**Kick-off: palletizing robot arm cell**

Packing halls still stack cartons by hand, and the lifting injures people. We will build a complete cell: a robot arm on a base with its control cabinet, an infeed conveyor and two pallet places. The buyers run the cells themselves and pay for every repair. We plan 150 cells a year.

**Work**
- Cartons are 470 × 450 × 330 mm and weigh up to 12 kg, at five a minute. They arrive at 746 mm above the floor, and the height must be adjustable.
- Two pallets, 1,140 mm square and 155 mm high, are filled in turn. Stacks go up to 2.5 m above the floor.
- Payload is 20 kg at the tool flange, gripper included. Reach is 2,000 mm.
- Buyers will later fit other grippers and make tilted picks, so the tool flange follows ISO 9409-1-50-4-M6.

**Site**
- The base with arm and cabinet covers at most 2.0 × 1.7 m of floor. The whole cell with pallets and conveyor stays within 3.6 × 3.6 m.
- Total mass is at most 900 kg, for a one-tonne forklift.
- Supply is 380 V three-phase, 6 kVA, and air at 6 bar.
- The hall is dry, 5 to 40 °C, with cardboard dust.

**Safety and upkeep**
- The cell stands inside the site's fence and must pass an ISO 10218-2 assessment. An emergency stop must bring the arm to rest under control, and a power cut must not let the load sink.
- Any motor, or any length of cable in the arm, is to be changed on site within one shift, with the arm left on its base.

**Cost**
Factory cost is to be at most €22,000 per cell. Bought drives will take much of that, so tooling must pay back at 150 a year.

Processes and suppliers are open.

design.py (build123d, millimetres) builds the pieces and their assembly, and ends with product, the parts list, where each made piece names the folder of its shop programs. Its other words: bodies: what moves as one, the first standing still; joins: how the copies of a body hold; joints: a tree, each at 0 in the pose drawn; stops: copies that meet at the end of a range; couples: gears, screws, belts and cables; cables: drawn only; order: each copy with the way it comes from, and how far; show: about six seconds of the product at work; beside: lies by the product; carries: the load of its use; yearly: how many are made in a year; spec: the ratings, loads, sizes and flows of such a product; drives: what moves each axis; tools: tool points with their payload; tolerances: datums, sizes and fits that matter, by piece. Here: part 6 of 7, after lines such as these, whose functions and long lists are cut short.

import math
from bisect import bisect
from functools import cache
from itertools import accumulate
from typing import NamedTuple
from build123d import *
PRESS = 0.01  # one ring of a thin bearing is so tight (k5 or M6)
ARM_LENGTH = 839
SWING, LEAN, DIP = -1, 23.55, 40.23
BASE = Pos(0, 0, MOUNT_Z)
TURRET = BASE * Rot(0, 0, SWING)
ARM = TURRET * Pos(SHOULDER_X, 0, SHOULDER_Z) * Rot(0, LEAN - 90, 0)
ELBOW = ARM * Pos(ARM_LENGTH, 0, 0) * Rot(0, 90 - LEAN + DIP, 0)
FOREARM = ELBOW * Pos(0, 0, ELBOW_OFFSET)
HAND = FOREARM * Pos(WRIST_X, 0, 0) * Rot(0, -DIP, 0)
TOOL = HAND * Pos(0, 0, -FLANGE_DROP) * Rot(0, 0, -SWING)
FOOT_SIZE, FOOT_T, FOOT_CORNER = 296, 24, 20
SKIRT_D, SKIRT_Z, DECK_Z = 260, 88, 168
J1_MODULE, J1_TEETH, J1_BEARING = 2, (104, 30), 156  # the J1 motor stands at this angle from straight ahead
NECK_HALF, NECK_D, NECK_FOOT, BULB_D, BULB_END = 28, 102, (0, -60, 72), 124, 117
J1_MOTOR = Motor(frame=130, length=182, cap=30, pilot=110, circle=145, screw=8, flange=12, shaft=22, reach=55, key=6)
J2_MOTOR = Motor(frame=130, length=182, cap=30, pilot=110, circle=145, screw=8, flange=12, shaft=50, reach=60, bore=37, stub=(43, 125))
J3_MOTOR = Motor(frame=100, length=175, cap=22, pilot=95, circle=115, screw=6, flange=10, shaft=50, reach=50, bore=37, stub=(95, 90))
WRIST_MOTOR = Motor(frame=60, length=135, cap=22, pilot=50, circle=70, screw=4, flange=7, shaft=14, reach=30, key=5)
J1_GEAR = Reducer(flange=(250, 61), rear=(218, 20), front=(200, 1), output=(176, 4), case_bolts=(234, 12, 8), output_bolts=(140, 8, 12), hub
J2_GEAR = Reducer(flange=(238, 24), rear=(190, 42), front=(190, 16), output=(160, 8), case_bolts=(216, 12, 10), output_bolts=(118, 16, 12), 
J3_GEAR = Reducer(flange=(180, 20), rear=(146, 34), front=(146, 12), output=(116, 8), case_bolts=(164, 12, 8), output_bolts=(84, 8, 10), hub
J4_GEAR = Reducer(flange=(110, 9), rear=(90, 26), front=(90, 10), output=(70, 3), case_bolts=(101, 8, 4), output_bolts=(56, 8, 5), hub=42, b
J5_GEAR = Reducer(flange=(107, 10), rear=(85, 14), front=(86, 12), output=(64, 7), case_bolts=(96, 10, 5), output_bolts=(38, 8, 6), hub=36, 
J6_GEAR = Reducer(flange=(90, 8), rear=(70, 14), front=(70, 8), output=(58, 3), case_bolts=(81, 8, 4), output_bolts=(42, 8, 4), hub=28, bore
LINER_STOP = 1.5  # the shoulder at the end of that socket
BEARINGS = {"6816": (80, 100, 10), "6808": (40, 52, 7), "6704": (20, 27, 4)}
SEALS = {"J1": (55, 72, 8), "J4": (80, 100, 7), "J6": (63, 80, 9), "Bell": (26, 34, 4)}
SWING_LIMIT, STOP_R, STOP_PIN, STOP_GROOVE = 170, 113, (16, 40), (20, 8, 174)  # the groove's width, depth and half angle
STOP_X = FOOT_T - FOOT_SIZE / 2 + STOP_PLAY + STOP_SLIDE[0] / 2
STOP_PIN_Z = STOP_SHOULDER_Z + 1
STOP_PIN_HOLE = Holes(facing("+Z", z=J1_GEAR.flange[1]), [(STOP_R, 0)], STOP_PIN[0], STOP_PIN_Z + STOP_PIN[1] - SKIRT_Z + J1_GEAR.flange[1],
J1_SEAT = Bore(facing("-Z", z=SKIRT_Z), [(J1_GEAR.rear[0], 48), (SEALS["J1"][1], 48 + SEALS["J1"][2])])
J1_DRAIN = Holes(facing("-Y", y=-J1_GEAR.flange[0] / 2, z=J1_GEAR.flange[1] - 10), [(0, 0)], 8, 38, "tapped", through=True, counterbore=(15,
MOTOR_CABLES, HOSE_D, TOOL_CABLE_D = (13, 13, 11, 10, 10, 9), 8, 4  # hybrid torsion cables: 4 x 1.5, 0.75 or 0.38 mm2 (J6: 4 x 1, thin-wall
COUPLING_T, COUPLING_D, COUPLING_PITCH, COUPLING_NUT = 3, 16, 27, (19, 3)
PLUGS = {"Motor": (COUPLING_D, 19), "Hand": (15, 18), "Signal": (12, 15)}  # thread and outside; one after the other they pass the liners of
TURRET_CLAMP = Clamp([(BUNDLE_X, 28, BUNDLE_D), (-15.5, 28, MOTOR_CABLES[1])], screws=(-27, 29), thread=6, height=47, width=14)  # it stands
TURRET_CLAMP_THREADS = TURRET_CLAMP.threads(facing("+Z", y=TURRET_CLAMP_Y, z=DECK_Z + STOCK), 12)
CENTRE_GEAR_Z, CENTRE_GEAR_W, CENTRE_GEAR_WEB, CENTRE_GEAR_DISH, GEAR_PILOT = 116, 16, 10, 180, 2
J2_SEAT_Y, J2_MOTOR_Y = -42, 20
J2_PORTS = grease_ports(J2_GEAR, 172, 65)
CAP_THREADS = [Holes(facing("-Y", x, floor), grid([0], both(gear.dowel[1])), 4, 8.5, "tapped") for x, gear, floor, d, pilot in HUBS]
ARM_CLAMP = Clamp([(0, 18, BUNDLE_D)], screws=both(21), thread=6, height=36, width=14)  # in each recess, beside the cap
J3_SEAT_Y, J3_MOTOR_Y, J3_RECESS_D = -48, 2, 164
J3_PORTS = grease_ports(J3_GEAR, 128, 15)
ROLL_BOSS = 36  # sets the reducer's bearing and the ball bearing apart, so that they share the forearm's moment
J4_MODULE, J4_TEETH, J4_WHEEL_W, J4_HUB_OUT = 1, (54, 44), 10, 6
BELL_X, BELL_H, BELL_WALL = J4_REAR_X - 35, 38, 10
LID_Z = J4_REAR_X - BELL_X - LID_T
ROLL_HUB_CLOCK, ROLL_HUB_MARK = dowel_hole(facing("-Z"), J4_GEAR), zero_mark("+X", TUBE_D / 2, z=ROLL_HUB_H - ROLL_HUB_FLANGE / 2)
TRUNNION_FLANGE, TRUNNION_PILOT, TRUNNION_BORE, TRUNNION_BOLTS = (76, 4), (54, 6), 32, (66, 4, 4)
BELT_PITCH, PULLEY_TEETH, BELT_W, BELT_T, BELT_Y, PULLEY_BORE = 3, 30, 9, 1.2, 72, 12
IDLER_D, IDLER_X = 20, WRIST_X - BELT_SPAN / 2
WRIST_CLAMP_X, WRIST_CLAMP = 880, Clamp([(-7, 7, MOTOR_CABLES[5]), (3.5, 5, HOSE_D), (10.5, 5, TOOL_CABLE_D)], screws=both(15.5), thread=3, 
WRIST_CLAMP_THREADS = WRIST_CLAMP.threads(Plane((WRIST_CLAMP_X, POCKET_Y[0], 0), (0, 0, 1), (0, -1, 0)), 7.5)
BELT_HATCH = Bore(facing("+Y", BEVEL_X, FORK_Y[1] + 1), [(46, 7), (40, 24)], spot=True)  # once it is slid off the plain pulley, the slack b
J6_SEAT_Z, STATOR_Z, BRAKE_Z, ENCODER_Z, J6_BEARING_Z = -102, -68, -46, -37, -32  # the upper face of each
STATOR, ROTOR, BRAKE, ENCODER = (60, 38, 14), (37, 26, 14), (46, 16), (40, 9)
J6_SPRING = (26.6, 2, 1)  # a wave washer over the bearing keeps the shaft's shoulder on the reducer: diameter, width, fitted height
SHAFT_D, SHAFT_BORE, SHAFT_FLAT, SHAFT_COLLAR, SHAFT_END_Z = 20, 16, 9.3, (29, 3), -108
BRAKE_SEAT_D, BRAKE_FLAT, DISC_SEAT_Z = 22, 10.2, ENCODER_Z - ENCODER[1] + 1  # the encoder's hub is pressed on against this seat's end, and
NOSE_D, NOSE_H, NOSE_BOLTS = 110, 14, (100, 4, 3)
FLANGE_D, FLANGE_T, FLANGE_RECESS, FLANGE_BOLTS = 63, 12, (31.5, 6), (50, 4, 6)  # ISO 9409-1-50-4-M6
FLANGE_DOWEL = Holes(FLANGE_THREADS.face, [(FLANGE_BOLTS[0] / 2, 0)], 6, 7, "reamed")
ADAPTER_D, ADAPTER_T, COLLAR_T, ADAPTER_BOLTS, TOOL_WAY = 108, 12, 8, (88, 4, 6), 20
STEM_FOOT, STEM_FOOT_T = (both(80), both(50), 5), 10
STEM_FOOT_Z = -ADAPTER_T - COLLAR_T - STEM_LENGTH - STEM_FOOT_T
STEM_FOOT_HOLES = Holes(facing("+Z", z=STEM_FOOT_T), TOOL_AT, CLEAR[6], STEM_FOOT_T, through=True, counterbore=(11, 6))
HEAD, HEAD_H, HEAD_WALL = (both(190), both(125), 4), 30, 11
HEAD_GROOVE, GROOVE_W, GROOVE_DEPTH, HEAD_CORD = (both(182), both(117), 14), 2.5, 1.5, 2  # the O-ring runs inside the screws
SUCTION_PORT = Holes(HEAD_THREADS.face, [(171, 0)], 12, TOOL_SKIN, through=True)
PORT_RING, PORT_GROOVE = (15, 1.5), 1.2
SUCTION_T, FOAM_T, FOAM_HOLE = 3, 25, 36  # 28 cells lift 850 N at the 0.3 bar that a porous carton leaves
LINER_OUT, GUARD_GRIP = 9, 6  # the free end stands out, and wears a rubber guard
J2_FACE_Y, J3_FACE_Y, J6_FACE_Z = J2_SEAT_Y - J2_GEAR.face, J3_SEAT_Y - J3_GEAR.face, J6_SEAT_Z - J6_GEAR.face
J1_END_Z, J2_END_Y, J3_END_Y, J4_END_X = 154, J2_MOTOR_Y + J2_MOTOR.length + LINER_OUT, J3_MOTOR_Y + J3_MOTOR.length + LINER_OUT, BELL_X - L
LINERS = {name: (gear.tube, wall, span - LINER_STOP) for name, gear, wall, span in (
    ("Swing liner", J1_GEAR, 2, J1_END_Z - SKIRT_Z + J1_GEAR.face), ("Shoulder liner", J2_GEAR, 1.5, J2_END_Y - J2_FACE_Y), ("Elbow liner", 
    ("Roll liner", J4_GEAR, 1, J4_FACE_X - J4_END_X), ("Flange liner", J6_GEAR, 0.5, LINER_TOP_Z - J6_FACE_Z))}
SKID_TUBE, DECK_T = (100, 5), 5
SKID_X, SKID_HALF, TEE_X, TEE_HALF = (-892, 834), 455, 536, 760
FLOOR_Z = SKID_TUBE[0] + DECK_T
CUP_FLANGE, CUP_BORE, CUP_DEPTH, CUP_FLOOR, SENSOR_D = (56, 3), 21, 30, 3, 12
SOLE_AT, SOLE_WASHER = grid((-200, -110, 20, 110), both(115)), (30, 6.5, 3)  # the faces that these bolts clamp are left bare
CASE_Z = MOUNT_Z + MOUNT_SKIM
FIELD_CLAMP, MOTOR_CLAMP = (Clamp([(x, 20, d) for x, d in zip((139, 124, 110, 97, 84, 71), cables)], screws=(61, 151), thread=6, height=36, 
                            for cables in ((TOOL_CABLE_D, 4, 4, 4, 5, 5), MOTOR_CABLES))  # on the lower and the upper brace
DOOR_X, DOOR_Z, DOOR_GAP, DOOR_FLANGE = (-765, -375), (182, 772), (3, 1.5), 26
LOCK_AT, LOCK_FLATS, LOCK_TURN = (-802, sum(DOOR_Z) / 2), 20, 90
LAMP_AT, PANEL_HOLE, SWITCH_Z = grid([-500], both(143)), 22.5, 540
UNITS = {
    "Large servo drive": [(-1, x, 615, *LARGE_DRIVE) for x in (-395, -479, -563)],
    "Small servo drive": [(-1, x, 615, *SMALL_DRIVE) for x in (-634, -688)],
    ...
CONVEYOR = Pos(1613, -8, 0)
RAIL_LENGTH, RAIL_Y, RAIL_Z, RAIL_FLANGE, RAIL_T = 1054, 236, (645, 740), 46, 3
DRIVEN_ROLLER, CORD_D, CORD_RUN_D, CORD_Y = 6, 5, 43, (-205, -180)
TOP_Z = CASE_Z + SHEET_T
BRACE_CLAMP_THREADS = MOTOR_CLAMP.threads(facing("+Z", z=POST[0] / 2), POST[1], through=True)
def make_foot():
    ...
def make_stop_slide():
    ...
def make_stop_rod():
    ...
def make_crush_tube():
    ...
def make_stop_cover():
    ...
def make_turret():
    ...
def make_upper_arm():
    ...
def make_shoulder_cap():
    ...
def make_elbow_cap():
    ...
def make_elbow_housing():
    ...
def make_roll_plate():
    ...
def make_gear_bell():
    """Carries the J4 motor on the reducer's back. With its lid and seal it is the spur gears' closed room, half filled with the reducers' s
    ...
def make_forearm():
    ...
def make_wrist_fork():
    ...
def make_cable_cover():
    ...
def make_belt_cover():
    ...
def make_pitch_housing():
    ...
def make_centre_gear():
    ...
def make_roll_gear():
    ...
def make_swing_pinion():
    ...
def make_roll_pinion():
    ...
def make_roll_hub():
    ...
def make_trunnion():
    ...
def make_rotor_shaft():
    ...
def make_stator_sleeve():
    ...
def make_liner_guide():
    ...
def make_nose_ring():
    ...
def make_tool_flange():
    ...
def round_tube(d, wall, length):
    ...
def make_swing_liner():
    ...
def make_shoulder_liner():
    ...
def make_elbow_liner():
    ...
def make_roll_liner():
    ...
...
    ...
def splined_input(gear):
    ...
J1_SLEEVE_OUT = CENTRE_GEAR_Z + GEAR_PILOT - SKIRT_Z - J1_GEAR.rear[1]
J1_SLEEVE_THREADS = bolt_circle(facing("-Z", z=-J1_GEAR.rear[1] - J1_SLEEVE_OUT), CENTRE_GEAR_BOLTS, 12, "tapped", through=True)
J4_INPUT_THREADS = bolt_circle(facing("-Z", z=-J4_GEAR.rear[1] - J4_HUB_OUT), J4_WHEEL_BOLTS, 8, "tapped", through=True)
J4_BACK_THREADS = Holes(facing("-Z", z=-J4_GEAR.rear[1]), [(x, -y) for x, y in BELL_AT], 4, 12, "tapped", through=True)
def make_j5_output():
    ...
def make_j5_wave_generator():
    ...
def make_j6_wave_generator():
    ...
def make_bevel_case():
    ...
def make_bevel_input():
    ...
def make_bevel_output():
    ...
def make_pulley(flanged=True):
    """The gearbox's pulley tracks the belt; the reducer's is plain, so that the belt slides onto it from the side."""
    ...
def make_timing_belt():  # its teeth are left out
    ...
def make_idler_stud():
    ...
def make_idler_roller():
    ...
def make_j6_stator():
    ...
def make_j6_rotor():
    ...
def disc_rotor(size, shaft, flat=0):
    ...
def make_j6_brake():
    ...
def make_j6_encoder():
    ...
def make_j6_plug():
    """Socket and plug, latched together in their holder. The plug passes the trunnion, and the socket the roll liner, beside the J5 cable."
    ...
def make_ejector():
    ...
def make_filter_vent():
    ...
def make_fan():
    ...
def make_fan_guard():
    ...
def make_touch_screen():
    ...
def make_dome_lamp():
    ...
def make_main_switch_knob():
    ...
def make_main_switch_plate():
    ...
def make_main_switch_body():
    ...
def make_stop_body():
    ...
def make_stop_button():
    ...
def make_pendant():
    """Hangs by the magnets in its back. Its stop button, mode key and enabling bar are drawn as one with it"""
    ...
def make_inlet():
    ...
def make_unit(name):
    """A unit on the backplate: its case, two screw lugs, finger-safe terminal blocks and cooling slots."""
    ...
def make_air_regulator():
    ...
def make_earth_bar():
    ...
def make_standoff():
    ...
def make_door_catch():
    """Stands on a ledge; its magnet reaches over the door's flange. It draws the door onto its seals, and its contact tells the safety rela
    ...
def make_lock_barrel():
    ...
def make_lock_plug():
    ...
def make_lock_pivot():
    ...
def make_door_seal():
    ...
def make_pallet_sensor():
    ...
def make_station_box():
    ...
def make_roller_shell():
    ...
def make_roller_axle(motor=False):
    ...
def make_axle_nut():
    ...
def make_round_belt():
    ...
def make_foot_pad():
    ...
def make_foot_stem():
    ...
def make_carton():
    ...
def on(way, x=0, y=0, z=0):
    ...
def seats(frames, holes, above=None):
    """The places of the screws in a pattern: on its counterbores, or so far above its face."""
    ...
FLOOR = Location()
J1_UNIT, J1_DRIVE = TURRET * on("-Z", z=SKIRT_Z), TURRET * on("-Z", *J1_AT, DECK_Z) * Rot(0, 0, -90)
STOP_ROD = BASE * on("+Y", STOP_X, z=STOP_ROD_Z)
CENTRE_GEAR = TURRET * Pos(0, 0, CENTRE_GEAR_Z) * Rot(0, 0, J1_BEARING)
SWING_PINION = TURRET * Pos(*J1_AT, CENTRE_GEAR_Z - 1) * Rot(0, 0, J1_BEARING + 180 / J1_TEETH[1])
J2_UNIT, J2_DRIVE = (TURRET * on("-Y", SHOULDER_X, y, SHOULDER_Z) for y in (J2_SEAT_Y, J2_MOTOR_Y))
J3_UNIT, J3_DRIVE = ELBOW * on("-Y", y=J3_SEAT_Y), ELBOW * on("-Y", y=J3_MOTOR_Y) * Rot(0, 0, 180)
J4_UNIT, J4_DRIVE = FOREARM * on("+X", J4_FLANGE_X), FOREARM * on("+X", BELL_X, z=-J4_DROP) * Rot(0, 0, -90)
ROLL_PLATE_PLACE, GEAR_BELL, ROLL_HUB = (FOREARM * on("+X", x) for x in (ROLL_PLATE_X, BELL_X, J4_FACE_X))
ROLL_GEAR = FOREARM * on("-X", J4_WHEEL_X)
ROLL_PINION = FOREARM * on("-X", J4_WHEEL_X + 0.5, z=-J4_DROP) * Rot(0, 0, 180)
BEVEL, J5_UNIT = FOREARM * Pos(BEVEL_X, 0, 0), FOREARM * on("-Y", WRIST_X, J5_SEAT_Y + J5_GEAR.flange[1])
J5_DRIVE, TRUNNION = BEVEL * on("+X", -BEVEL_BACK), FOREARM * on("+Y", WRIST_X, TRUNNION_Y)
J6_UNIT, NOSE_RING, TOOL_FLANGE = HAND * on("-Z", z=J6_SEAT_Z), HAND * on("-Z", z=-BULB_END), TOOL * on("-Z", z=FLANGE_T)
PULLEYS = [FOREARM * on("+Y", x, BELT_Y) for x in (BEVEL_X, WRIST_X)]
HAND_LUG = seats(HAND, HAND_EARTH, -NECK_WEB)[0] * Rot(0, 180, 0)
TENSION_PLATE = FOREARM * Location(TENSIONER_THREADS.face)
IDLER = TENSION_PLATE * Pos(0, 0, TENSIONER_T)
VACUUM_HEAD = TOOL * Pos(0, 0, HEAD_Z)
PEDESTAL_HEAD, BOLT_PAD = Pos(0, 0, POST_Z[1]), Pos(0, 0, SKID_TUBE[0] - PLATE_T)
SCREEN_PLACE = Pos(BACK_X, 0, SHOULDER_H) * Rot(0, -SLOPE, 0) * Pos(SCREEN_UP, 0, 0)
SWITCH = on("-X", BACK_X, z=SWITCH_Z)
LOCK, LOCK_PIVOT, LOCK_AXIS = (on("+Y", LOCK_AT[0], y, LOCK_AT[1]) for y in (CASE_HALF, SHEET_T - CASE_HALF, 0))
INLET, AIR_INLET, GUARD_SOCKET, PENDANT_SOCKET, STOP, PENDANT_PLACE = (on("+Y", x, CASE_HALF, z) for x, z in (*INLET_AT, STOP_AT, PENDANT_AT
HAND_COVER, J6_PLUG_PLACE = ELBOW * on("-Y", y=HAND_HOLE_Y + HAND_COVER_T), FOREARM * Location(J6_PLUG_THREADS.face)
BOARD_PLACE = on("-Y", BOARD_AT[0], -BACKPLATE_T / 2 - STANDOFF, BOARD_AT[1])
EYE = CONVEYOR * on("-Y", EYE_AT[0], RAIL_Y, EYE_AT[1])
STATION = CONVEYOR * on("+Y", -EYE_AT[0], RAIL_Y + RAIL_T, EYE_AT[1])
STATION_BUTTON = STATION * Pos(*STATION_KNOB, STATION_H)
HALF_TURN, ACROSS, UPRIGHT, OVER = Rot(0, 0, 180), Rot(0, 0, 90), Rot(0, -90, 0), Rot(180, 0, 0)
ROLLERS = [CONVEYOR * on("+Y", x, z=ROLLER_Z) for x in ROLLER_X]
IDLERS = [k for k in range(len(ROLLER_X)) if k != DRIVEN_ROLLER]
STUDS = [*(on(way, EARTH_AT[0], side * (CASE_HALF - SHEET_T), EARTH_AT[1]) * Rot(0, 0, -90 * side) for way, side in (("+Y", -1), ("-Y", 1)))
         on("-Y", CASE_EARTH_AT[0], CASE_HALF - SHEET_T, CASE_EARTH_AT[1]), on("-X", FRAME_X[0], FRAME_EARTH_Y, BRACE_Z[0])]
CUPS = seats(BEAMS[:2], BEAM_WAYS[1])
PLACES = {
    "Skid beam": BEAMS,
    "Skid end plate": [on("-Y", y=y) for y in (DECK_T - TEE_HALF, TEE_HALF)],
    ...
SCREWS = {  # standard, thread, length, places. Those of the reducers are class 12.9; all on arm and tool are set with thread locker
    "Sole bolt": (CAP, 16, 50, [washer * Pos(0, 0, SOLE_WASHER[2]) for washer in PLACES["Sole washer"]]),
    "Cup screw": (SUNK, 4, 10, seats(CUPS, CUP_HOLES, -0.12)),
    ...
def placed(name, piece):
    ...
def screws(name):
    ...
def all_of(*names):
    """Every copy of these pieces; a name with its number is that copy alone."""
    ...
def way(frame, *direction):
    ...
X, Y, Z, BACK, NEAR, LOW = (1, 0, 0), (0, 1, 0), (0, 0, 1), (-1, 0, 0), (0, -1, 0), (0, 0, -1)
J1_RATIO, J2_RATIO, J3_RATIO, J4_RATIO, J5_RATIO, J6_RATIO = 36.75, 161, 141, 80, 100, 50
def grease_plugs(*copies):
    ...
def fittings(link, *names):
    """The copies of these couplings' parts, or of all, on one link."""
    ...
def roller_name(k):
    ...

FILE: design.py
def geared(follows, joint, ratio):
    return {"follows": follows, "drive": joint, "ratio": ratio, "between": [f"{joint} reducer input-1", f"{joint} reducer output-1"], "unit": True}


COUPLES = [
    geared("J1 input", "J1", J1_RATIO), geared("J2 rotor", "J2", J2_RATIO), geared("J3 rotor", "J3", -J3_RATIO),
    geared("J4 input", "J4", -J4_RATIO), geared("J5 input", "J5", -J5_RATIO), geared("J6 rotor", "J6", -J6_RATIO),
    {"follows": "J1 rotor", "drive": "J1 input", "ratio": -J1_TEETH[0] / J1_TEETH[1], "between": ["Swing pinion-1", "Centre gear-1"]},
    {"follows": "J4 rotor", "drive": "J4 input", "ratio": -J4_TEETH[0] / J4_TEETH[1], "between": ["Roll pinion-1", "Roll gear-1"]},
    {"follows": "J5 cross shaft", "drive": "J5 input", "between": ["Pulley-1", "Plain pulley-1"], "belt": "Timing belt-1"},
    {"follows": "J5 idler", "drive": "J5 input", "between": ["Idler roller-1", "Plain pulley-1"], "belt": "Timing belt-1", "crossed": True},  # it runs on the back of an open belt
    {"follows": "J5 rotor", "drive": "J5 cross shaft", "ratio": 1, "between": ["Bevel input-1", "Bevel output-1"], "unit": True},
    *[{"follows": f"roller {k + 1}", "drive": f"roller {inner + 1}", "between": [roller_name(k), roller_name(inner)], "belt": f"Round belt-{min(k, inner) + 1}"}
      for k in sorted(IDLERS, key=lambda k: abs(k - DRIVEN_ROLLER)) for inner in [k + 1 if k < DRIVEN_ROLLER else k - 1]],
]
RATINGS = {"J1": (950, 2450, 195), "J2": (1600, 4000, 175), "J3": (600, 1500, 180), "J4": (63, 137, 360), "J5": (87, 204, 360), "J6": (22, 56, 550)}


def joined(how, first, *others):
    return [[all_of(first)[0], other, how] for other in all_of(*others)]


JOINS = [
    # MAG welds on skid, pedestal and stand; TIG on cabinet, guides and stem
    *joined("weld", "Skid cross tube", "Skid beam", "Skid end plate"), *joined("weld", "Skid rear tube", "Skid beam"), *joined("weld", "Skid front tube", "Skid end plate"),
    *joined("weld", "Bolt pad", "Skid beam-3", "Skid beam-4"), *joined("weld", "Skid deck", "Skid beam", "Skid front tube", "Skid cross tube", "Skid rear tube"),
    *joined("weld", "Pedestal sole", "Rear post", "Front post"), *joined("weld", "Pedestal head", "Rear post", "Front post"),
    *joined("weld", "Rear post-1", "Brace"), *joined("weld", "Rear post-2", "Brace"),
    *joined("weld", "Cabinet right side", "Cabinet hood", "Door ledge-1", "Door ledge-2"), *joined("weld", "Cabinet left side", "Cabinet hood", "Door ledge-3", "Door ledge-4"),
    *[join for k in range(4) for join in joined("weld", f"Conveyor leg-{k + 1}", f"Leg plate-{k + 1}", f"Leg nut-{k + 1}", f"Long tie-{k // 2 + 1}", f"Cross tie-{k % 2 + 1}")],
    *joined("weld", "End stop", "Guide"), *joined("weld", "Stem", "Stem collar", "Stem foot"),
    *[[f"Earth stud-{k + 1}", metal, "weld"] for k, metal in enumerate(all_of("Door", "Cabinet left side", "Brace-1"))],
    *[[f"Door keeper-{k}", f"Door-{k}", "weld"] for k in (1, 2)], *joined("weld", "Lock bar", "Lock cam"), *joined("weld", "Cabinet right side", "Lock pivot"),
    *[[f"Skid grommet-{k + 1}", tube, "snap"] for k, tube in enumerate(all_of("Skid beam-3", "Skid beam-4", *["Skid cross tube"] * 2, *["Skid front tube"] * 2))],
    *[[f"Beam grommet-{k}", f"Skid beam-{k + 2}", "snap"] for k in (1, 2)], *joined("press", "Skid deck", "Anchor plug"),
    *[[guard, f"{liner}-1", "press"] for guard, liner in zip(all_of("Swing edge guard", "Edge guard", "Roll edge guard"), LINERS)],
    *[[seal, sheet, "glue"] for seal, sheet in zip(all_of("Door seal"), all_of("Cabinet right side", "Cabinet left side", "Door"))], *joined("magnet", "Side panel-2", "Teach pendant"),
    *joined("press", "Bolt pad", "Way bush-1"), *joined("press", "Pedestal head", "Way bush-2"), *joined("press", "Upper arm", "Hub bush"),
    *joined("press", "Forearm", "Hatch plug"), *joined("press", "Tool adapter", "Tool bush"),
    *[[f"Door pin-{k}", f"Door ledge-{k}", "press"] for k in range(1, 5)],
    *[[f"Filter vent-{k + 1}", wall, "snap"] for k, wall in enumerate(all_of("Cabinet right side", "Cabinet left side", "Door"))],
    # the press tool holds each diamond pin by its flanks, with the lands along the bolt circle
    # dowels are m6 in H7, drawn at their nominal size, and shut in at both ends
    *joined("press", "Pedestal head", "Foot dowel"), *joined("press", "Wrist fork", "Seam dowel"), *joined("press", "Tool flange", "Flange dowel"),
    *[[dowel, f"J{k + 1} reducer output-1", "press"] for k, dowel in enumerate(all_of("Carrier dowel", "Roll dowel"))], *joined("press", "J1 reducer case", "Stop pin"),
    *joined("press", "Turret", "J1 seal"), *joined("press", "Roll plate", "J4 seal", "J4 bearing outer ring"), *joined("press", "Nose ring", "J6 seal"),
    *joined("press", "Trunnion", "J5 bearing inner ring", "Trunnion bush"), *joined("press", "Pitch housing", "Liner guide"), *joined("press", "Rotor shaft", "J6 encoder disc", "J6 bearing inner ring"),
    *joined("press", "Gear bell", "Bell seal", "Bell bearing"), *joined("press", "J2 motor encoder", "Liner bearing-1"), *joined("press", "J3 motor encoder", "Liner bearing-2"),
    # retaining compound on the liners and, on the bench, on J6's stator and rotor, and a weak one on J4's inner ring; peel-off adhesive under the foam, which is a wearing part
    *[[f"{liner}-1", f"{joint} reducer output-1", "glue"] for liner, joint in zip(LINERS, ("J1", "J2", "J3", "J4", "J6"))],
    *joined("glue", "Stator sleeve", "J6 motor stator"), *joined("glue", "Rotor shaft", "J6 motor rotor"),
    *joined("glue", "Roll hub", "J4 bearing inner ring"), *joined("glue", "Suction plate", "Suction pad"),
]


# ---- Order of assembly
def first(*names):
    return {"put": all_of(*names)}


def put(frame, direction, travel, *names):
    return {"put": all_of(*names), "from": way(frame, *direction), "travel": travel}


def along_own_z(name, places, travel, sign=1):
    """The copies come in along their own axes, those of one heading together."""
    steps = {}
    for copy, place in zip(all_of(name), places):
        steps.setdefault(tuple(round(v, 3) + 0 for v in way(place, *Z)), put(place, (0, 0, sign), travel))["put"].append(copy)
    return list(steps.values())


def fit(name, travel, sign=1):
    return along_own_z(name, PLACES[name], travel, sign)


def fasten(*names):
    return [step for name in names for step in along_own_z(name, SCREWS[name][3], SCREWS[name][2] + 4)]


def fasten_from_aside(name, sunk=0):
    """Screws under an overhang are brought in from outside their pattern, then along their axes."""
    *_, length, places = SCREWS[name]
    middle = sum((place.position for place in places), Vector()) / len(places)
    return [{"put": [copy], "path": [[round(v * (length + sunk + 2), 2) for v in way(place, *Z)], [round(v, 1) for v in (place.position - middle).normalized() * 400]]}
            for copy, place in zip(all_of(name), places)]


def group(name, *steps):
    return {"group": name, "steps": list(steps)}


def earthing(k):
    return [put(STUDS[k - 1], Z, 20, *(f"Earth {part}-{k}" for part in parts)) for parts in (["stud"], ["lug", "sleeve"], ["nut"])]


def plugging(*copies):
    return [put(PLACES["Sealing ring"][k - 1], Z, 36, copy) for k in copies for copy in grease_plugs(k)]


def coupling_panel(link, frame, name):
    return group(name.lower(), first(name), put(frame, NEAR, 20, *fittings(link, "Motor socket", "Hand socket", "Signal socket", "Air union")), put(frame, Y, 20, *fittings(link, "Coupling nut")))


def sensing(k):
    cup, name = CUPS[k - 1], f"pallet sensor {k}"
    return [group(name, first(f"Pallet sensor-{k}"), *(put(cup, Z, 20, copy) for copy in (f"Sensor nut-{2 * k - 1}", f"Sensor cup-{k}", f"Sensor nut-{2 * k}"))), put(cup, Z, 120, "@" + name)]


def whole_motor(joint):
    return [f"{joint} motor {part}" for part in ("housing", "stator", "rotor", "brake", "encoder")]


def whole_reducer(joint):
    return [f"{joint} reducer {part}" for part in ("case", "output", "input")]


def whole_bearing(joint):
    return [f"{joint} bearing {part} ring" for part in ("inner", "outer")]


# Weldments are coated before anything is fitted to them, and the cables are drawn in before their bushes, clamps and covers; neither is a step here
# The faces round the gear rooms of J1 and J4 (reducer case, lid, motor flange) are closed with anaerobic flange sealant.
ORDER = [
    first("Skid cross tube"), put(FLOOR, BACK, 200, "Skid beam"), put(FLOOR, BACK, 200, "Skid rear tube"), put(FLOOR, Z, 200, "Skid end plate"), put(FLOOR, X, 200, "Skid front tube"),
    put(FLOOR, Z, 100, "Bolt pad"), put(FLOOR, Z, 100, "Skid deck"), *fit("Skid grommet", 15), *fit("Beam grommet", 15), put(FLOOR, Z, 40, "Way bush-1", "Anchor plug"),
    *sensing(1), *sensing(2), *fasten("Cup screw"),
    group("pedestal", first("Pedestal sole"), put(FLOOR, Z, 100, "Rear post", "Front post"), put(FLOOR, BACK, 120, "Brace"), put(FLOOR, Z, 100, "Pedestal head"), *earthing(4),
          put(FLOOR, Z, 30, "Foot dowel", "Way bush-2")),
    put(FLOOR, Z, 100, "@pedestal"), *fit("Sole washer", 10), *fasten("Sole bolt"), put(FLOOR, Z, 40, "Pedestal top"), *fasten("Top screw"),
    group("J1 reducer", first(*whole_reducer("J1")), put(FLOOR, LOW, 40, "Stop pin", "Carrier dowel-1"), put(FLOOR, Z, 140, "Swing liner"), put(FLOOR, Z, 60, "Centre gear"), *fasten("Centre gear screw")),
    group("turret", first("Turret"), put(FLOOR, LOW, 80, "J1 seal"), put(FLOOR, LOW, 100, "@J1 reducer"), *fasten("J1 case bolt"), put(FLOOR, LOW, 40, "Foot"), *fasten("J1 carrier bolt")),
    put(FLOOR, Z, 100, "@turret"), *fasten_from_aside("Foot bolt"), {"put": all_of("Swing edge guard"), "path": [[0, 0, 35], [0, 200, 0]]},
    group("J1 stop", first("Stop slide"), put(FLOOR, Y, 110, "Stop rod"), *fit("Crush tube", 80)),
    {"put": ["@J1 stop"], "path": [[-FOOT_T, 0, 0], [0, 0, 30], [-150, 0, 0]]}, {"put": all_of("Stop cover"), "path": [[0, 0, 5], [-150, 0, 0]]},
    {"put": all_of("Stop cover screw"), "path": [[0, 0, 37], [-150, 0, 0]]},  # J1 is turned a quarter for the driver
    group("J1 motor", first(*whole_motor("J1")), put(FLOOR, LOW, 60, "Swing pinion"), *fasten("Swing pinion screw")),
    put(FLOOR, Z, 350, "@J1 motor"), *fasten("J1 motor screw"),
    coupling_panel("turret", TURRET, "Coupling bracket"), put(TURRET, Y, 100, "@coupling bracket"), put(TURRET, Z, 300, "Turret cable clamp"), *fasten("Turret clamp screw"), *plugging(1, 2, 5),
    put(J2_UNIT, Z, 120, *whole_reducer("J2")), *fasten("J2 case bolt"), *plugging(6, 7),
    put(J2_UNIT, LOW, 200, *whole_motor("J2")), *fasten("J2 motor screw"), put(J2_UNIT, LOW, 20, "Liner bearing-1"),
    put(J2_UNIT, LOW, 320, "Shoulder liner"), put(J2_UNIT, LOW, 20, "Edge guard-1"), put(J2_UNIT, Z, 20, "Carrier dowel-2"), put(J2_UNIT, Z, 100, "Upper arm"), *fasten("J2 carrier bolt"),
    group("J4 motor", first(*whole_motor("J4")), put(J4_UNIT, Z, 40, "Roll pinion"), *fasten("Roll pinion screw")),
    group("gear bell", first("Gear bell"), put(J4_UNIT, Z, 50, "Bell seal"), put(J4_UNIT, LOW, 20, "Bell bearing"), *plugging(3, 4)),
    group("J4 cartridge", first("Roll plate"), put(J4_UNIT, LOW, 40, *whole_reducer("J4")), *fasten("J4 case screw"), put(J4_UNIT, Z, 80, "Roll dowel"), put(J4_UNIT, LOW, 80, "Roll liner"),
          put(J4_UNIT, LOW, 60, "Gear lid"), put(J4_UNIT, LOW, 60, "Roll gear"), *fasten("Roll gear screw"), put(J4_UNIT, LOW, 70, "@gear bell"), *fasten("Gear bell screw"),
          put(J4_UNIT, LOW, 20, "Roll edge guard"), put(J4_UNIT, LOW, 50, "@J4 motor"), *fasten("J4 motor screw"),
          put(J4_UNIT, Z, 30, *whole_bearing("J4")), put(J4_UNIT, Z, 20, "J4 seal")),
    group("elbow", first("Elbow housing"), put(J3_UNIT, Z, 100, *whole_reducer("J3")), *fasten("J3 case bolt"), *plugging(8, 9), put(J3_UNIT, Z, 20, "Carrier dowel-3"),
          put(J3_UNIT, LOW, 130, *whole_motor("J3")), *fasten("J3 motor screw"), put(J3_UNIT, LOW, 20, "Liner bearing-2"), put(J3_UNIT, LOW, 290, "Elbow liner"), put(ELBOW, Y, 30, "Edge guard-2"),
          put(J4_UNIT, Z, 300, "@J4 cartridge"), *fasten("Roll plate screw")),
    put(ELBOW, Y, 100, "@elbow"), *fasten("J3 carrier bolt"),
    group("forearm", first("Forearm"), put(FOREARM, BACK, 30, "Roll hub"), *fasten("Forearm screw")),
    put(FOREARM, X, 90, "@forearm"), *fasten("J4 output screw"),  # on its dowel; a straight driver of 600 reaches these through the open wrist end
    # J6 is two bench-built sets that slide in dry and are held by screws; the shaft enters the reducer before the magnets reach the stator
    group("J6 rotor", first("Rotor shaft"), put(HAND, LOW, 50, "J6 motor rotor"), put(HAND, Z, 40, "J6 brake", "J6 brake disc"), put(HAND, Z, 20, "J6 encoder", "J6 encoder disc"),
          *fasten("Encoder screw"), put(HAND, Z, 10, *whole_bearing("J6"))),
    group("J6 stator", first("Stator sleeve"), put(HAND, Z, 30, "J6 motor stator")),
    group("J6 reducer", first(*whole_reducer("J6")), put(HAND, Z, 50, "Flange liner"), put(HAND, Z, 90, "@J6 stator")),
    group("hand", first("Pitch housing"), put(HAND, NEAR, 50, "Hand earth lug"), *fasten("Hand earth screw"), put(HAND, LOW, 110, "Liner guide"), put(HAND, LOW, 100, "J6 wave washer"),
          put(HAND, LOW, 100, "@J6 rotor"), *fasten("Brake screw"), put(HAND, LOW, 110, "@J6 reducer"), *fasten("J6 case screw"),
          put(HAND, LOW, 20, "Nose ring"), *fasten("Nose screw"), put(HAND, LOW, 30, "Tool flange"), *fasten("J6 output screw"), put(HAND, LOW, 20, "J6 seal"), put(HAND, LOW, 20, "Flange dowel")),
    group("trunnion", first("Trunnion"), put(HAND, Y, 20, *whole_bearing("J5"))),
    group("wrist", first("Wrist fork"), put(FOREARM, BACK, 20, "Seam dowel"), put(HAND, LOW, 150, "@hand"), put(HAND, Y, 80, *whole_reducer("J5")), *fasten("J5 case screw", "J5 output screw"),
          put(HAND, NEAR, 60, "@trunnion"), *fasten("Trunnion screw"), put(HAND, NEAR, 60, "Trunnion bush"),
          put(FOREARM, BACK, 40, "Bevel case", "Bevel input", "Bevel output"), *fasten("Bevel screw"), put(FOREARM, BACK, 50, *whole_motor("J5")), *fasten("J5 motor screw"),
          put(HAND, Y, 40, "Pulley", "Plain pulley"), *fasten("Pulley screw"), put(HAND, Y, 50, "Tension plate"),
          {"put": ["Timing belt-1"], "in_place": "threaded"},  # through its way, over the flanged pulley while it is slack, then sideways onto the plain one
          put(HAND, Y, 50, "Idler stud", "Idler roller"), *fasten("Tension screw")),
    put(FOREARM, X, 240, "@wrist"), *fasten_from_aside("Seam screw"), put(HAND, Y, 20, "Hatch plug"),
    put(HAND, NEAR, 30, "Wrist cable clamp", "J6 plug"), *fasten("Wrist clamp screw", "J6 plug screw"), put(HAND, NEAR, 30, "Cable cover"), put(HAND, Y, 30, "Belt cover"), *fasten("Cover screw"),
    coupling_panel("elbow", ELBOW, "Coupling plate"), put(ELBOW, Y, 140, "@coupling plate"), put(ELBOW, Y, 140, "Hand cover"), *fasten("Hand cover screw"),
    put(ELBOW, Y, 20, "Motor plug", "Hand plug", "Signal plug"), put(ARM, NEAR, 150, "Hub bush", "Arm cable clamp"), *fasten("Arm clamp screw"),
    put(ARM, NEAR, 150, "Shoulder cap", "Elbow cap"), *fasten("Hub cap screw"),
    put(FLOOR, BACK, 100, "Backplate"), *fasten("Backplate screw"), put(FLOOR, BACK, 100, "Backplate stay"), *fasten("Stay screw"),
    *[step for name in UNITS for step in fit(name, 260)], *fasten("Unit screw"),
    *fit("Standoff", 20), put(FLOOR, NEAR, 260, "Signal board"), *fasten("Board screw"),
    put(FLOOR, X, 100, "Field cable clamp", "Motor cable clamp"), *fasten("Brace clamp screw"),

    group("right door", first("Door-1"), put(FLOOR, Y, 20, "Door keeper-1"), *earthing(1)), group("left door", first("Door-2"), put(FLOOR, NEAR, 20, "Door keeper-2"), *earthing(2)),
    group("lock bar", first("Lock bar"), *fit("Lock cam", 45)),
    group("cabinet", first("Cabinet hood"), put(FLOOR, NEAR, 100, "Cabinet right side"), put(FLOOR, Y, 100, "Door ledge-1", "Door ledge-2"),
          put(FLOOR, Y, 100, "Cabinet left side"), put(FLOOR, NEAR, 100, "Door ledge-3", "Door ledge-4"), put(LOCK, Z, 20, "Lock pivot"), *earthing(3),
          *fit("Door catch", 30), *fasten("Catch screw"), *fit("Door washer", 10), *fit("Door wave washer", 10),
          put(FLOOR, NEAR, 50, "@right door"), put(FLOOR, Y, 50, "@left door"), *fit("Door pin", 20, -1), *fit("Door seal", 40),
          {"put": ["@lock bar"], "turn": {"at": list(LOCK.position), "axis": list(NEAR), "angle": LOCK_TURN}, "path": [[0, 16, 0], [0, 0, -500]]},
          put(FLOOR, LOW, 60, "Panel nut-8"), put(LOCK, Z, 60, "Lock barrel", "Lock plug"),
          put(SCREEN_PLACE, Z, 60, "Touch screen"), *fasten("Screen screw"), put(FLOOR, Z, 40, "Green lamp", "Red lamp"),
          put(INLET, Z, 40, "Mains inlet", "Air inlet", "Guard socket", "Pendant socket"), put(STOP, Z, 40, "Stop body", "Stop button"),
          *along_own_z("Panel nut", PLACES["Panel nut"][:-1], 30), put(SWITCH, Z, 40, "Main switch plate", "Main switch knob"), put(SWITCH, LOW, 40, "Main switch body"),
          *fit("Filter vent", 40), *fit("Fan", 40), *fit("Fan guard", 20), *fasten("Fan screw")),
    put(FLOOR, BACK, 700, "@cabinet"), *fasten("Cabinet screw"),
    put(FLOOR, X, 150, "Front panel"), put(FLOOR, NEAR, 50, "Side panel-1"), put(FLOOR, Y, 50, "Side panel-2"), *fasten("Panel screw"), put(FLOOR, Y, 50, "Teach pendant"),
    put(TOOL, LOW, 30, "Tool adapter"), *fasten("Adapter screw"), put(TOOL, LOW, 40, "Tool bush"),
    group("stem", first("Stem"), put(TOOL, Z, 20, "Stem collar"), put(TOOL, LOW, 20, "Stem foot")),
    put(TOOL, LOW, 30, "@stem"), *fasten_from_aside("Collar screw"),
    group("head", first("Vacuum head"), put(TOOL, LOW, 10, "Head ring"), put(TOOL, LOW, 20, "Suction plate"), *fasten("Suction screw"), put(TOOL, LOW, 30, "Suction pad"),
          put(TOOL, Z, 10, "Port ring"), put(TOOL, Z, 30, "Ejector"), *fasten("Ejector screw"), put(TOOL, Z, 60, "Manifold")),
    put(TOOL, LOW, 40, "@head"), *fasten_from_aside("Head screw", STEM_FOOT_HOLES.counterbore[1]),
    group("guides", first("End stop"), put(FLOOR, X, 50, "Guide")),
    group("conveyor", first("Conveyor leg-1"), put(FLOOR, X, 50, "Long tie-1"), put(FLOOR, X, 50, "Conveyor leg-2"), put(FLOOR, Y, 50, "Cross tie"), put(FLOOR, Y, 50, "Conveyor leg-3", "Conveyor leg-4"),
          put(FLOOR, Y, 80, "Long tie-2"), put(FLOOR, Z, 30, "Leg plate"), put(FLOOR, LOW, 30, "Leg nut"), put(FLOOR, LOW, 20, "Foot lock nut"),
          *[put(FLOOR, LOW, 80, f"Foot pad-{k}", f"Foot stem-{k}") for k in range(1, 5)], put(FLOOR, Z, 30, "Side rail-2"), put(EYE, Z, 30, "Carton eye"), *fasten("Eye screw"),
          put(STATION, Z, 60, "Station box", "Station button"), *fasten("Station screw"),
          put(FLOOR, NEAR, 30, "Motor roller", "Motor roller axle"), *[put(FLOOR, NEAR, 30, f"Roller-{k + 1}", f"Roller axle-{k + 1}") for k in range(len(IDLERS))],
          {"put": all_of("Round belt"), "in_place": "wound"},  # endless belts, stretched over the rollers' free ends
          put(FLOOR, NEAR, 80, "Side rail-1"), *fasten("Rail screw"), *fit("Rail nut", 14), put(FLOOR, Y, 50, "Axle nut"),
          put(FLOOR, Z, 200, "@guides"), *fasten("Guide screw"), *fit("Guide nut", 14)),
    put(FLOOR, X, 600, "@conveyor"), put(FLOOR, Z, 200, "Pallet"), put(FLOOR, X, 1100, "Carton"),
]

if __name__ == "__main__":
    assembly = Compound(children=[
        Pos(0, 0, SKID_TUBE[0]) * make_skid_deck(),  # Skid deck-1
        Pos(SKID_X[1] - SKID_TUBE[0] / 2, 0, SKID_TUBE[0] / 2) * ACROSS * make_skid_front_tube(),  # Skid front tube-1
        Pos(TEE_X + SKID_TUBE[0] / 2, 0, SKID_TUBE[0] / 2) * ACROSS * make_skid_cross_tube(),  # Skid cross tube-1
        Pos(SKID_X[0] + SKID_TUBE[0] / 2, 0, SKID_TUBE[0] / 2) * ACROSS * make_skid_rear_tube(),  # Skid rear tube-1
        *placed("Skid beam", make_skid_beam()),  # Skid beam
        *placed("Skid end plate", make_skid_end_plate()),  # Skid end plate
        *placed("Pallet sensor", make_pallet_sensor()),  # Pallet sensor
        *placed("Sensor cup", make_sensor_cup()),  # Sensor cup
        *placed("Sensor nut", make_nut(SENSOR_D, 17, 4)),  # Sensor nut
        *screws("Cup screw"),  # Cup screw
        BOLT_PAD * make_bolt_pad(),  # Bolt pad-1
        Pos(0, 0, FLOOR_Z) * make_pedestal_sole(),  # Pedestal sole-1
        *placed("Rear post", make_rear_post()),  # Rear post
        *placed("Front post", make_front_post()),  # Front post
        *placed("Brace", make_brace()),  # Brace
        *placed("Side panel", make_side_panel()),  # Side panel
        PEDESTAL_HEAD * make_pedestal_head(),  # Pedestal head-1
        Pos(0, 0, CASE_Z) * make_pedestal_top(),  # Pedestal top-1
        FLOOR * make_front_panel(),  # Front panel-1
        FLOOR * make_cabinet_right_side(),  # Cabinet right side-1
        FLOOR * make_cabinet_left_side(),  # Cabinet left side-1
        FLOOR * make_cabinet_hood(),  # Cabinet hood-1
        FLOOR * make_backplate(),  # Backplate-1
        make_backplate_stay(),  # Backplate stay-1
        *screws("Stay screw"),  # Stay screw
        *placed("Door", make_door()),  # Door
        *placed("Door ledge", make_door_ledge()),  # Door ledge
        *placed("Door catch", make_door_catch()),  # Door catch
        *placed("Filter vent", make_filter_vent()),  # Filter vent
        *placed("Fan", make_fan()),  # Fan
        *placed("Fan guard", make_fan_guard()),  # Fan guard
        *placed("Door seal", make_door_seal()),  # Door seal
        *placed("Door keeper", make_door_keeper()),  # Door keeper
        Pos(LOCK_AXIS.position) * ACROSS * make_lock_bar(),  # Lock bar-1
        *placed("Lock cam", make_lock_cam()),  # Lock cam
        LOCK * make_lock_barrel(),  # Lock barrel-1
        LOCK * make_lock_plug(),  # Lock plug-1
        LOCK_PIVOT * make_lock_pivot(),  # Lock pivot-1
        *placed("Standoff", make_standoff()),  # Standoff
        *placed("Door pin", make_dowel(6, 12)),  # Door pin
        *placed("Door washer", round_tube(12, 2.9, DOOR_GAP[1])),  # Door washer
        *placed("Door wave washer", round_tube(12, 2.9, DOOR_GAP[1])),  # Door wave washer
        *placed("Panel nut", make_nut(22, 27, 5)),  # Panel nut
        Pos(*LAMP_AT[0], TOP_Z) * make_dome_lamp(),  # Green lamp-1
        Pos(*LAMP_AT[1], TOP_Z) * make_dome_lamp(),  # Red lamp-1
        SCREEN_PLACE * make_touch_screen(),  # Touch screen-1
        SWITCH * make_main_switch_knob(),  # Main switch knob-1
        SWITCH * make_main_switch_plate(),  # Main switch plate-1
        SWITCH * make_main_switch_body(),  # Main switch body-1
        INLET * make_inlet(),  # Mains inlet-1
        AIR_INLET * make_inlet(),  # Air inlet-1
        GUARD_SOCKET * make_inlet(),  # Guard socket-1
        PENDANT_SOCKET * make_inlet(),  # Pendant socket-1
        PENDANT_PLACE * make_pendant(),  # Teach pendant-1
        STOP * make_stop_body(),  # Stop body-1
        STOP * make_stop_button(),  # Stop button-1
        STATION * make_station_box(),  # Station box-1
        STATION_BUTTON * make_stop_button(),  # Station button-1
        *screws("Station screw"),  # Station screw
        BOARD_PLACE * make_signal_board(),  # Signal board-1
        *placed("Air regulator", make_air_regulator()),  # Air regulator
        *placed("Earth bar", make_earth_bar()),  # Earth bar
        *placed("Earth stud", make_earth_stud()),  # Earth stud
        *placed("Earth lug", make_earth_lug()),  # Earth lug
        *placed("Earth sleeve", make_earth_sleeve()),  # Earth sleeve
        *placed("Skid grommet", make_grommet("Skid grommet")),  # Skid grommet
        *placed("Beam grommet", make_grommet("Beam grommet")),  # Beam grommet
        *placed("Anchor plug", make_anchor_plug()),  # Anchor plug
        *placed("Sole washer", round_tube(*SOLE_WASHER)),  # Sole washer
        *placed("Earth nut", make_lock_nut()),  # Earth nut
        PLACES["Brace"][0] * Location(BRACE_CLAMP_THREADS.face) * make_clamp(FIELD_CLAMP),  # Field cable clamp-1
        PLACES["Brace"][1] * Location(BRACE_CLAMP_THREADS.face) * make_clamp(MOTOR_CLAMP),  # Motor cable clamp-1
        TURRET * Location(TURRET_CLAMP_THREADS.face.offset(COUPLING_T)) * make_clamp(TURRET_CLAMP),  # Turret cable clamp-1
        *placed("Arm cable clamp", make_clamp(ARM_CLAMP)),  # Arm cable clamp
        *screws("Arm clamp screw"),  # Arm clamp screw
        FOREARM * Location(WRIST_CLAMP_THREADS.face) * make_clamp(WRIST_CLAMP),  # Wrist cable clamp-1
        *placed("Way bush", make_bush("Way bush")),  # Way bush
        *placed("Hub bush", make_bush("Hub bush")),  # Hub bush
        *placed("Edge guard", make_edge_guard("Shoulder liner")),  # Edge guard
        BASE * Pos(0, 0, J1_END_Z) * make_edge_guard("Swing liner", LINER_OUT),  # Swing edge guard-1
        FOREARM * on("-X", J4_END_X) * make_edge_guard("Roll liner"),  # Roll edge guard-1
        *placed("Liner bearing", make_plain_bearing("Liner bearing")),  # Liner bearing
        *placed("Carrier dowel", make_diamond_pin(10, 20)),  # Carrier dowel
        *placed("Sealing ring", round_tube(14, 2.9, 1)),  # Sealing ring
        *placed("Large servo drive", make_unit("Large servo drive")),  # Large servo drive
        *placed("Small servo drive", make_unit("Small servo drive")),  # Small servo drive
        *placed("J6 servo drive", make_unit("J6 servo drive")),  # J6 servo drive
        *placed("J6 power supply", make_unit("J6 power supply")),  # J6 power supply
        *placed("Motion computer", make_unit("Motion computer")),  # Motion computer
        *placed("Circuit breaker", make_unit("Circuit breaker")),  # Circuit breaker
        *placed("Mains filter", make_unit("Mains filter")),  # Mains filter
        *placed("Contactor", make_unit("Contactor")),  # Contactor
        *placed("Braking resistor", make_unit("Braking resistor")),  # Braking resistor
        *placed("Power supply", make_unit("Power supply")),  # Power supply
        *placed("Safety relay", make_unit("Safety relay")),  # Safety relay
        *placed("Encoder battery", make_unit("Encoder battery")),  # Encoder battery
        BASE * make_foot(),  # Foot-1
        *placed("Foot dowel", make_dowel(12, 20)),  # Foot dowel
        J1_UNIT * reducer_case(J1_GEAR, 14, STOP_PIN_HOLE, J1_DRAIN),  # J1 reducer case-1
        TURRET * Pos(STOP_R, 0, STOP_PIN_Z) * make_dowel(*STOP_PIN),  # Stop pin-1
        BASE * Pos(STOP_X, 0, 0) * make_stop_slide(),  # Stop slide-1
        STOP_ROD * make_stop_rod(),  # Stop rod-1
        *placed("Crush tube", make_crush_tube()),  # Crush tube
        BASE * make_stop_cover(),  # Stop cover-1
        *screws("Stop cover screw"),  # Stop cover screw
        BASE * on("-Z", z=SKIRT_Z) * reducer_output(J1_GEAR),  # J1 reducer output-1
        J1_UNIT * Rot(0, 0, -J1_BEARING) * reducer_input(J1_GEAR, J1_SLEEVE_OUT, J1_SLEEVE_THREADS),  # J1 reducer input-1
        BASE * Pos(0, 0, SKIRT_Z - J1_GEAR.face + LINER_STOP) * make_swing_liner(),  # Swing liner-1
        TURRET * Pos(0, 0, SKIRT_Z + J1_SEAT.steps[0][1]) * make_lip_seal("J1"),  # J1 seal-1
        CENTRE_GEAR * make_centre_gear(),  # Centre gear-1
        SWING_PINION * make_swing_pinion(),  # Swing pinion-1
        TURRET * make_turret(),  # Turret-1
        J1_DRIVE * motor_housing(J1_MOTOR),  # J1 motor housing-1
        J1_DRIVE * motor_stator(J1_MOTOR),  # J1 motor stator-1
        SWING_PINION * on("-Z", z=DECK_Z - CENTRE_GEAR_Z + 1) * motor_rotor(J1_MOTOR),  # J1 motor rotor-1
        J1_DRIVE * motor_brake(J1_MOTOR),  # J1 motor brake-1
        J1_DRIVE * motor_encoder(J1_MOTOR),  # J1 motor encoder-1
        J2_UNIT * ported_case(J2_GEAR, J2_PORTS),  # J2 reducer case-1
        ARM * on("-Y", y=J2_SEAT_Y) * reducer_output(J2_GEAR),  # J2 reducer output-1
        J2_UNIT * splined_input(J2_GEAR),  # J2 reducer input-1
        J2_DRIVE * motor_housing(J2_MOTOR),  # J2 motor housing-1
        J2_DRIVE * motor_stator(J2_MOTOR),  # J2 motor stator-1
        J2_DRIVE * motor_rotor(J2_MOTOR),  # J2 motor rotor-1
        J2_DRIVE * motor_brake(J2_MOTOR),  # J2 motor brake-1
        J2_DRIVE * motor_encoder(J2_MOTOR),  # J2 motor encoder-1
        ARM * on("+Y", y=J2_FACE_Y + LINER_STOP) * make_shoulder_liner(),  # Shoulder liner-1
        ARM * make_upper_arm(),  # Upper arm-1
        ARM * Location(CAP_THREADS[0].face) * make_shoulder_cap(),  # Shoulder cap-1
        ARM * Location(CAP_THREADS[1].face) * make_elbow_cap(),  # Elbow cap-1
        J3_UNIT * ported_case(J3_GEAR, J3_PORTS),  # J3 reducer case-1
        ARM * on("-Y", ARM_LENGTH, J3_SEAT_Y) * reducer_output(J3_GEAR),  # J3 reducer output-1
        J3_UNIT * splined_input(J3_GEAR),  # J3 reducer input-1
        J3_DRIVE * motor_housing(J3_MOTOR),  # J3 motor housing-1
        J3_DRIVE * motor_stator(J3_MOTOR),  # J3 motor stator-1
        J3_DRIVE * motor_rotor(J3_MOTOR),  # J3 motor rotor-1
        J3_DRIVE * motor_brake(J3_MOTOR),  # J3 motor brake-1
        J3_DRIVE * motor_encoder(J3_MOTOR),  # J3 motor encoder-1
        ARM * on("+Y", ARM_LENGTH, J3_FACE_Y + LINER_STOP) * make_elbow_liner(),  # Elbow liner-1
        ELBOW * make_elbow_housing(),  # Elbow housing-1
        HAND_COVER * make_hand_cover(),  # Hand cover-1
        *screws("Hand cover screw"),  # Hand cover screw
        HAND_COVER * make_coupling_plate(),  # Coupling plate-1
        TURRET * make_coupling_bracket(),  # Coupling bracket-1
        *placed("Motor socket", make_socket()),  # Motor socket
        *placed("Hand socket", make_socket(PLUGS["Hand"][0])),  # Hand socket
        *placed("Signal socket", make_socket(PLUGS["Signal"][0])),  # Signal socket
        *placed("Air union", make_socket(way=HOSE_D)),  # Air union
        *placed("Coupling nut", make_nut(COUPLING_D, *COUPLING_NUT)),  # Coupling nut
        *placed("Motor plug", make_line_plug("Motor")),  # Motor plug
        *placed("Hand plug", make_line_plug("Hand")),  # Hand plug
        *placed("Signal plug", make_line_plug("Signal")),  # Signal plug
        ROLL_PLATE_PLACE * make_roll_plate(),  # Roll plate-1
        GEAR_BELL * make_gear_bell(),  # Gear bell-1
        GEAR_BELL * Pos(0, 0, LID_Z) * make_gear_lid(),  # Gear lid-1
        GEAR_BELL * on("-Z", z=BELL_WALL) * make_lip_seal("Bell"),  # Bell seal-1
        GEAR_BELL * on("-Z") * make_plain_bearing("Bell bearing"),  # Bell bearing-1
        ROLL_GEAR * make_roll_gear(),  # Roll gear-1
        ROLL_PINION * make_roll_pinion(),  # Roll pinion-1
        J4_UNIT * reducer_case(J4_GEAR, 0, J4_BACK_THREADS),  # J4 reducer case-1
        J4_UNIT * reducer_output(J4_GEAR),  # J4 reducer output-1
        J4_UNIT * reducer_input(J4_GEAR, J4_HUB_OUT, J4_INPUT_THREADS),  # J4 reducer input-1
        J4_DRIVE * motor_housing(WRIST_MOTOR),  # J4 motor housing-1
        J4_DRIVE * motor_stator(WRIST_MOTOR),  # J4 motor stator-1
        J4_DRIVE * Rot(0, 0, -90) * motor_rotor(WRIST_MOTOR),  # J4 motor rotor-1
        J4_DRIVE * motor_brake(WRIST_MOTOR),  # J4 motor brake-1
        J4_DRIVE * motor_encoder(WRIST_MOTOR),  # J4 motor encoder-1
        ROLL_HUB * on("-Z", z=-LINER_STOP) * make_roll_liner(),  # Roll liner-1
        seats(ROLL_HUB, ROLL_HUB_CLOCK, -ROLL_HUB_CLOCK.d)[0] * make_diamond_pin(5, 10),  # Roll dowel-1
        ROLL_HUB * Pos(0, 0, ROLL_BOSS) * make_inner_ring("6816"),  # J4 bearing inner ring-1
        ROLL_HUB * Pos(0, 0, ROLL_BOSS) * make_outer_ring("6816"),  # J4 bearing outer ring-1
        ROLL_HUB * Pos(0, 0, ROLL_BOSS + BEARINGS["6816"][2]) * make_lip_seal("J4"),  # J4 seal-1
        ROLL_HUB * make_roll_hub(),  # Roll hub-1
        FOREARM * make_forearm(),  # Forearm-1
        FOREARM * make_wrist_fork(),  # Wrist fork-1
        FOREARM * make_cable_cover(),  # Cable cover-1
        FOREARM * make_belt_cover(),  # Belt cover-1
        *placed("Seam dowel", make_dowel(5, 12)),  # Seam dowel
        J5_DRIVE * motor_housing(WRIST_MOTOR),  # J5 motor housing-1
        J5_DRIVE * motor_stator(WRIST_MOTOR),  # J5 motor stator-1
        J5_DRIVE * motor_rotor(WRIST_MOTOR),  # J5 motor rotor-1
        J5_DRIVE * motor_brake(WRIST_MOTOR),  # J5 motor brake-1
        J5_DRIVE * motor_encoder(WRIST_MOTOR),  # J5 motor encoder-1
        BEVEL * make_bevel_case(),  # Bevel case-1
        BEVEL * make_bevel_input(),  # Bevel input-1
        BEVEL * make_bevel_output(),  # Bevel output-1
        PULLEYS[0] * make_pulley(),  # Pulley-1
        PULLEYS[1] * make_pulley(flanged=False),  # Plain pulley-1
        FOREARM * on("-Y", IDLER_X, BELT_Y) * make_timing_belt(),  # Timing belt-1
        TENSION_PLATE * make_tension_plate(),  # Tension plate-1
        IDLER * make_idler_stud(),  # Idler stud-1
        IDLER * make_idler_roller(),  # Idler roller-1
        FOREARM * Location(BELT_HATCH.face.offset(-BELT_HATCH.steps[0][1])) * make_hatch_plug(),  # Hatch plug-1
        J5_UNIT * reducer_case(J5_GEAR),  # J5 reducer case-1
        J5_UNIT * Rot(0, 0, DIP) * make_j5_output(),  # J5 reducer output-1
        J5_UNIT * make_j5_wave_generator(),  # J5 reducer input-1
        TRUNNION * make_trunnion(),  # Trunnion-1
        TRUNNION * on("-Z", z=-TRUNNION_FLANGE[1]) * make_bush("Trunnion bush"),  # Trunnion bush-1
        HAND * on("+Y", y=1 - NECK_HALF) * make_inner_ring("6808"),  # J5 bearing inner ring-1
        HAND * on("+Y", y=1 - NECK_HALF) * make_outer_ring("6808"),  # J5 bearing outer ring-1
        HAND * make_pitch_housing(),  # Pitch housing-1
        HAND * on("-Z", z=J6_BEARING_Z) * make_inner_ring("6704"),  # J6 bearing inner ring-1
        HAND * on("-Z", z=J6_BEARING_Z) * make_outer_ring("6704"),  # J6 bearing outer ring-1
        HAND * make_rotor_shaft(),  # Rotor shaft-1
        HAND * Pos(0, 0, ENCODER_Z) * make_j6_encoder(),  # J6 encoder-1
        HAND * Pos(0, 0, ENCODER_Z) * disc_rotor(ENCODER, SHAFT_D - PRESS),  # J6 encoder disc-1
        HAND * Pos(0, 0, BRAKE_Z) * make_j6_brake(),  # J6 brake-1
        HAND * Pos(0, 0, BRAKE_Z) * disc_rotor(BRAKE, BRAKE_SEAT_D, BRAKE_FLAT),  # J6 brake disc-1
        HAND * Pos(0, 0, STATOR_Z) * make_j6_stator(),  # J6 motor stator-1
        HAND * make_stator_sleeve(),  # Stator sleeve-1
        HAND * Pos(0, 0, J6_BEARING_Z) * round_tube(*J6_SPRING),  # J6 wave washer-1
        HAND_LUG * make_hand_lug(),  # Hand earth lug-1
        *screws("Hand earth screw"),  # Hand earth screw
        HAND * Pos(0, 0, STATOR_Z) * make_j6_rotor(),  # J6 motor rotor-1
        J6_UNIT * reducer_case(J6_GEAR),  # J6 reducer case-1
        J6_UNIT * Rot(0, 0, SWING) * reducer_output(J6_GEAR),  # J6 reducer output-1
        J6_UNIT * make_j6_wave_generator(),  # J6 reducer input-1
        HAND * Pos(0, 0, J6_FACE_Z + LINER_STOP) * make_flange_liner(),  # Flange liner-1
        HAND * make_liner_guide(),  # Liner guide-1
        J6_PLUG_PLACE * make_j6_plug(),  # J6 plug-1
        *screws("J6 plug screw"),  # J6 plug screw
        NOSE_RING * make_nose_ring(),  # Nose ring-1
        NOSE_RING * Pos(0, 0, NOSE_H - SEALS["J6"][2]) * make_lip_seal("J6"),  # J6 seal-1
        TOOL_FLANGE * make_tool_flange(),  # Tool flange-1
        seats(TOOL_FLANGE, FLANGE_DOWEL, -6)[0] * make_dowel(6, 12),  # Flange dowel-1
        TOOL * make_tool_adapter(),  # Tool adapter-1
        TOOL * Pos(0, 0, FLANGE_T) * make_bush("Tool bush"),  # Tool bush-1
        TOOL * on("-Z", z=-ADAPTER_T) * make_stem_collar(),  # Stem collar-1
        TOOL * Pos(0, 0, STEM_FOOT_Z + STEM_FOOT_T) * make_stem(),  # Stem-1
        TOOL * Pos(0, 0, STEM_FOOT_Z) * make_stem_foot(),  # Stem foot-1
        VACUUM_HEAD * Pos(0, 0, HEAD_H) * make_manifold(),  # Manifold-1
        VACUUM_HEAD * Pos(0, 0, HEAD_H) * make_ejector(),  # Ejector-1
        VACUUM_HEAD * make_vacuum_head(),  # Vacuum head-1
        VACUUM_HEAD * Pos(*SUCTION_PORT.points[0], HEAD_H + PORT_GROOVE / 2) * make_port_ring(),  # Port ring-1

        VACUUM_HEAD * Pos(0, 0, GROOVE_DEPTH / 2) * make_head_ring(),  # Head ring-1
        VACUUM_HEAD * Pos(0, 0, -SUCTION_T) * make_suction_plate(),  # Suction plate-1
        VACUUM_HEAD * Pos(0, 0, -SUCTION_T - FOAM_T) * make_suction_pad(),  # Suction pad-1
        VACUUM_HEAD * Pos(0, CONVEYOR.position.Y - TOOL.position.Y, -SUCTION_T - FOAM_T) * make_carton(),  # Carton-1
        *placed("Conveyor leg", make_conveyor_leg()),  # Conveyor leg
        *placed("Leg plate", make_leg_plate()),  # Leg plate
        *placed("Leg nut", make_leg_nut()),  # Leg nut
        *placed("Long tie", make_long_tie()),  # Long tie
        *placed("Cross tie", make_cross_tie()),  # Cross tie
        *placed("Foot pad", make_foot_pad()),  # Foot pad
        *placed("Foot stem", make_foot_stem()),  # Foot stem
        *placed("Side rail", make_side_rail()),  # Side rail
        *placed("Guide", make_guide()),  # Guide
        *placed("Roller axle", make_roller_axle()),  # Roller axle
        *placed("Round belt", make_round_belt()),  # Round belt
        *placed("Foot lock nut", make_nut(16, 24, 8)),  # Foot lock nut
        *placed("Rail nut", make_lock_nut()),  # Rail nut
        *placed("Guide nut", make_lock_nut()),  # Guide nut
        *placed("Roller", make_roller_shell()),  # Roller
        ROLLERS[DRIVEN_ROLLER] * make_roller_shell(),  # Motor roller-1
        ROLLERS[DRIVEN_ROLLER] * make_roller_axle(motor=True),  # Motor roller axle-1
        ROLLERS[DRIVEN_ROLLER] * Pos(0, 0, RAIL_Y + RAIL_T) * make_axle_nut(),  # Axle nut-1
        CONVEYOR * Pos(-RAIL_LENGTH / 2, 0, 0) * make_end_stop(),  # End stop-1
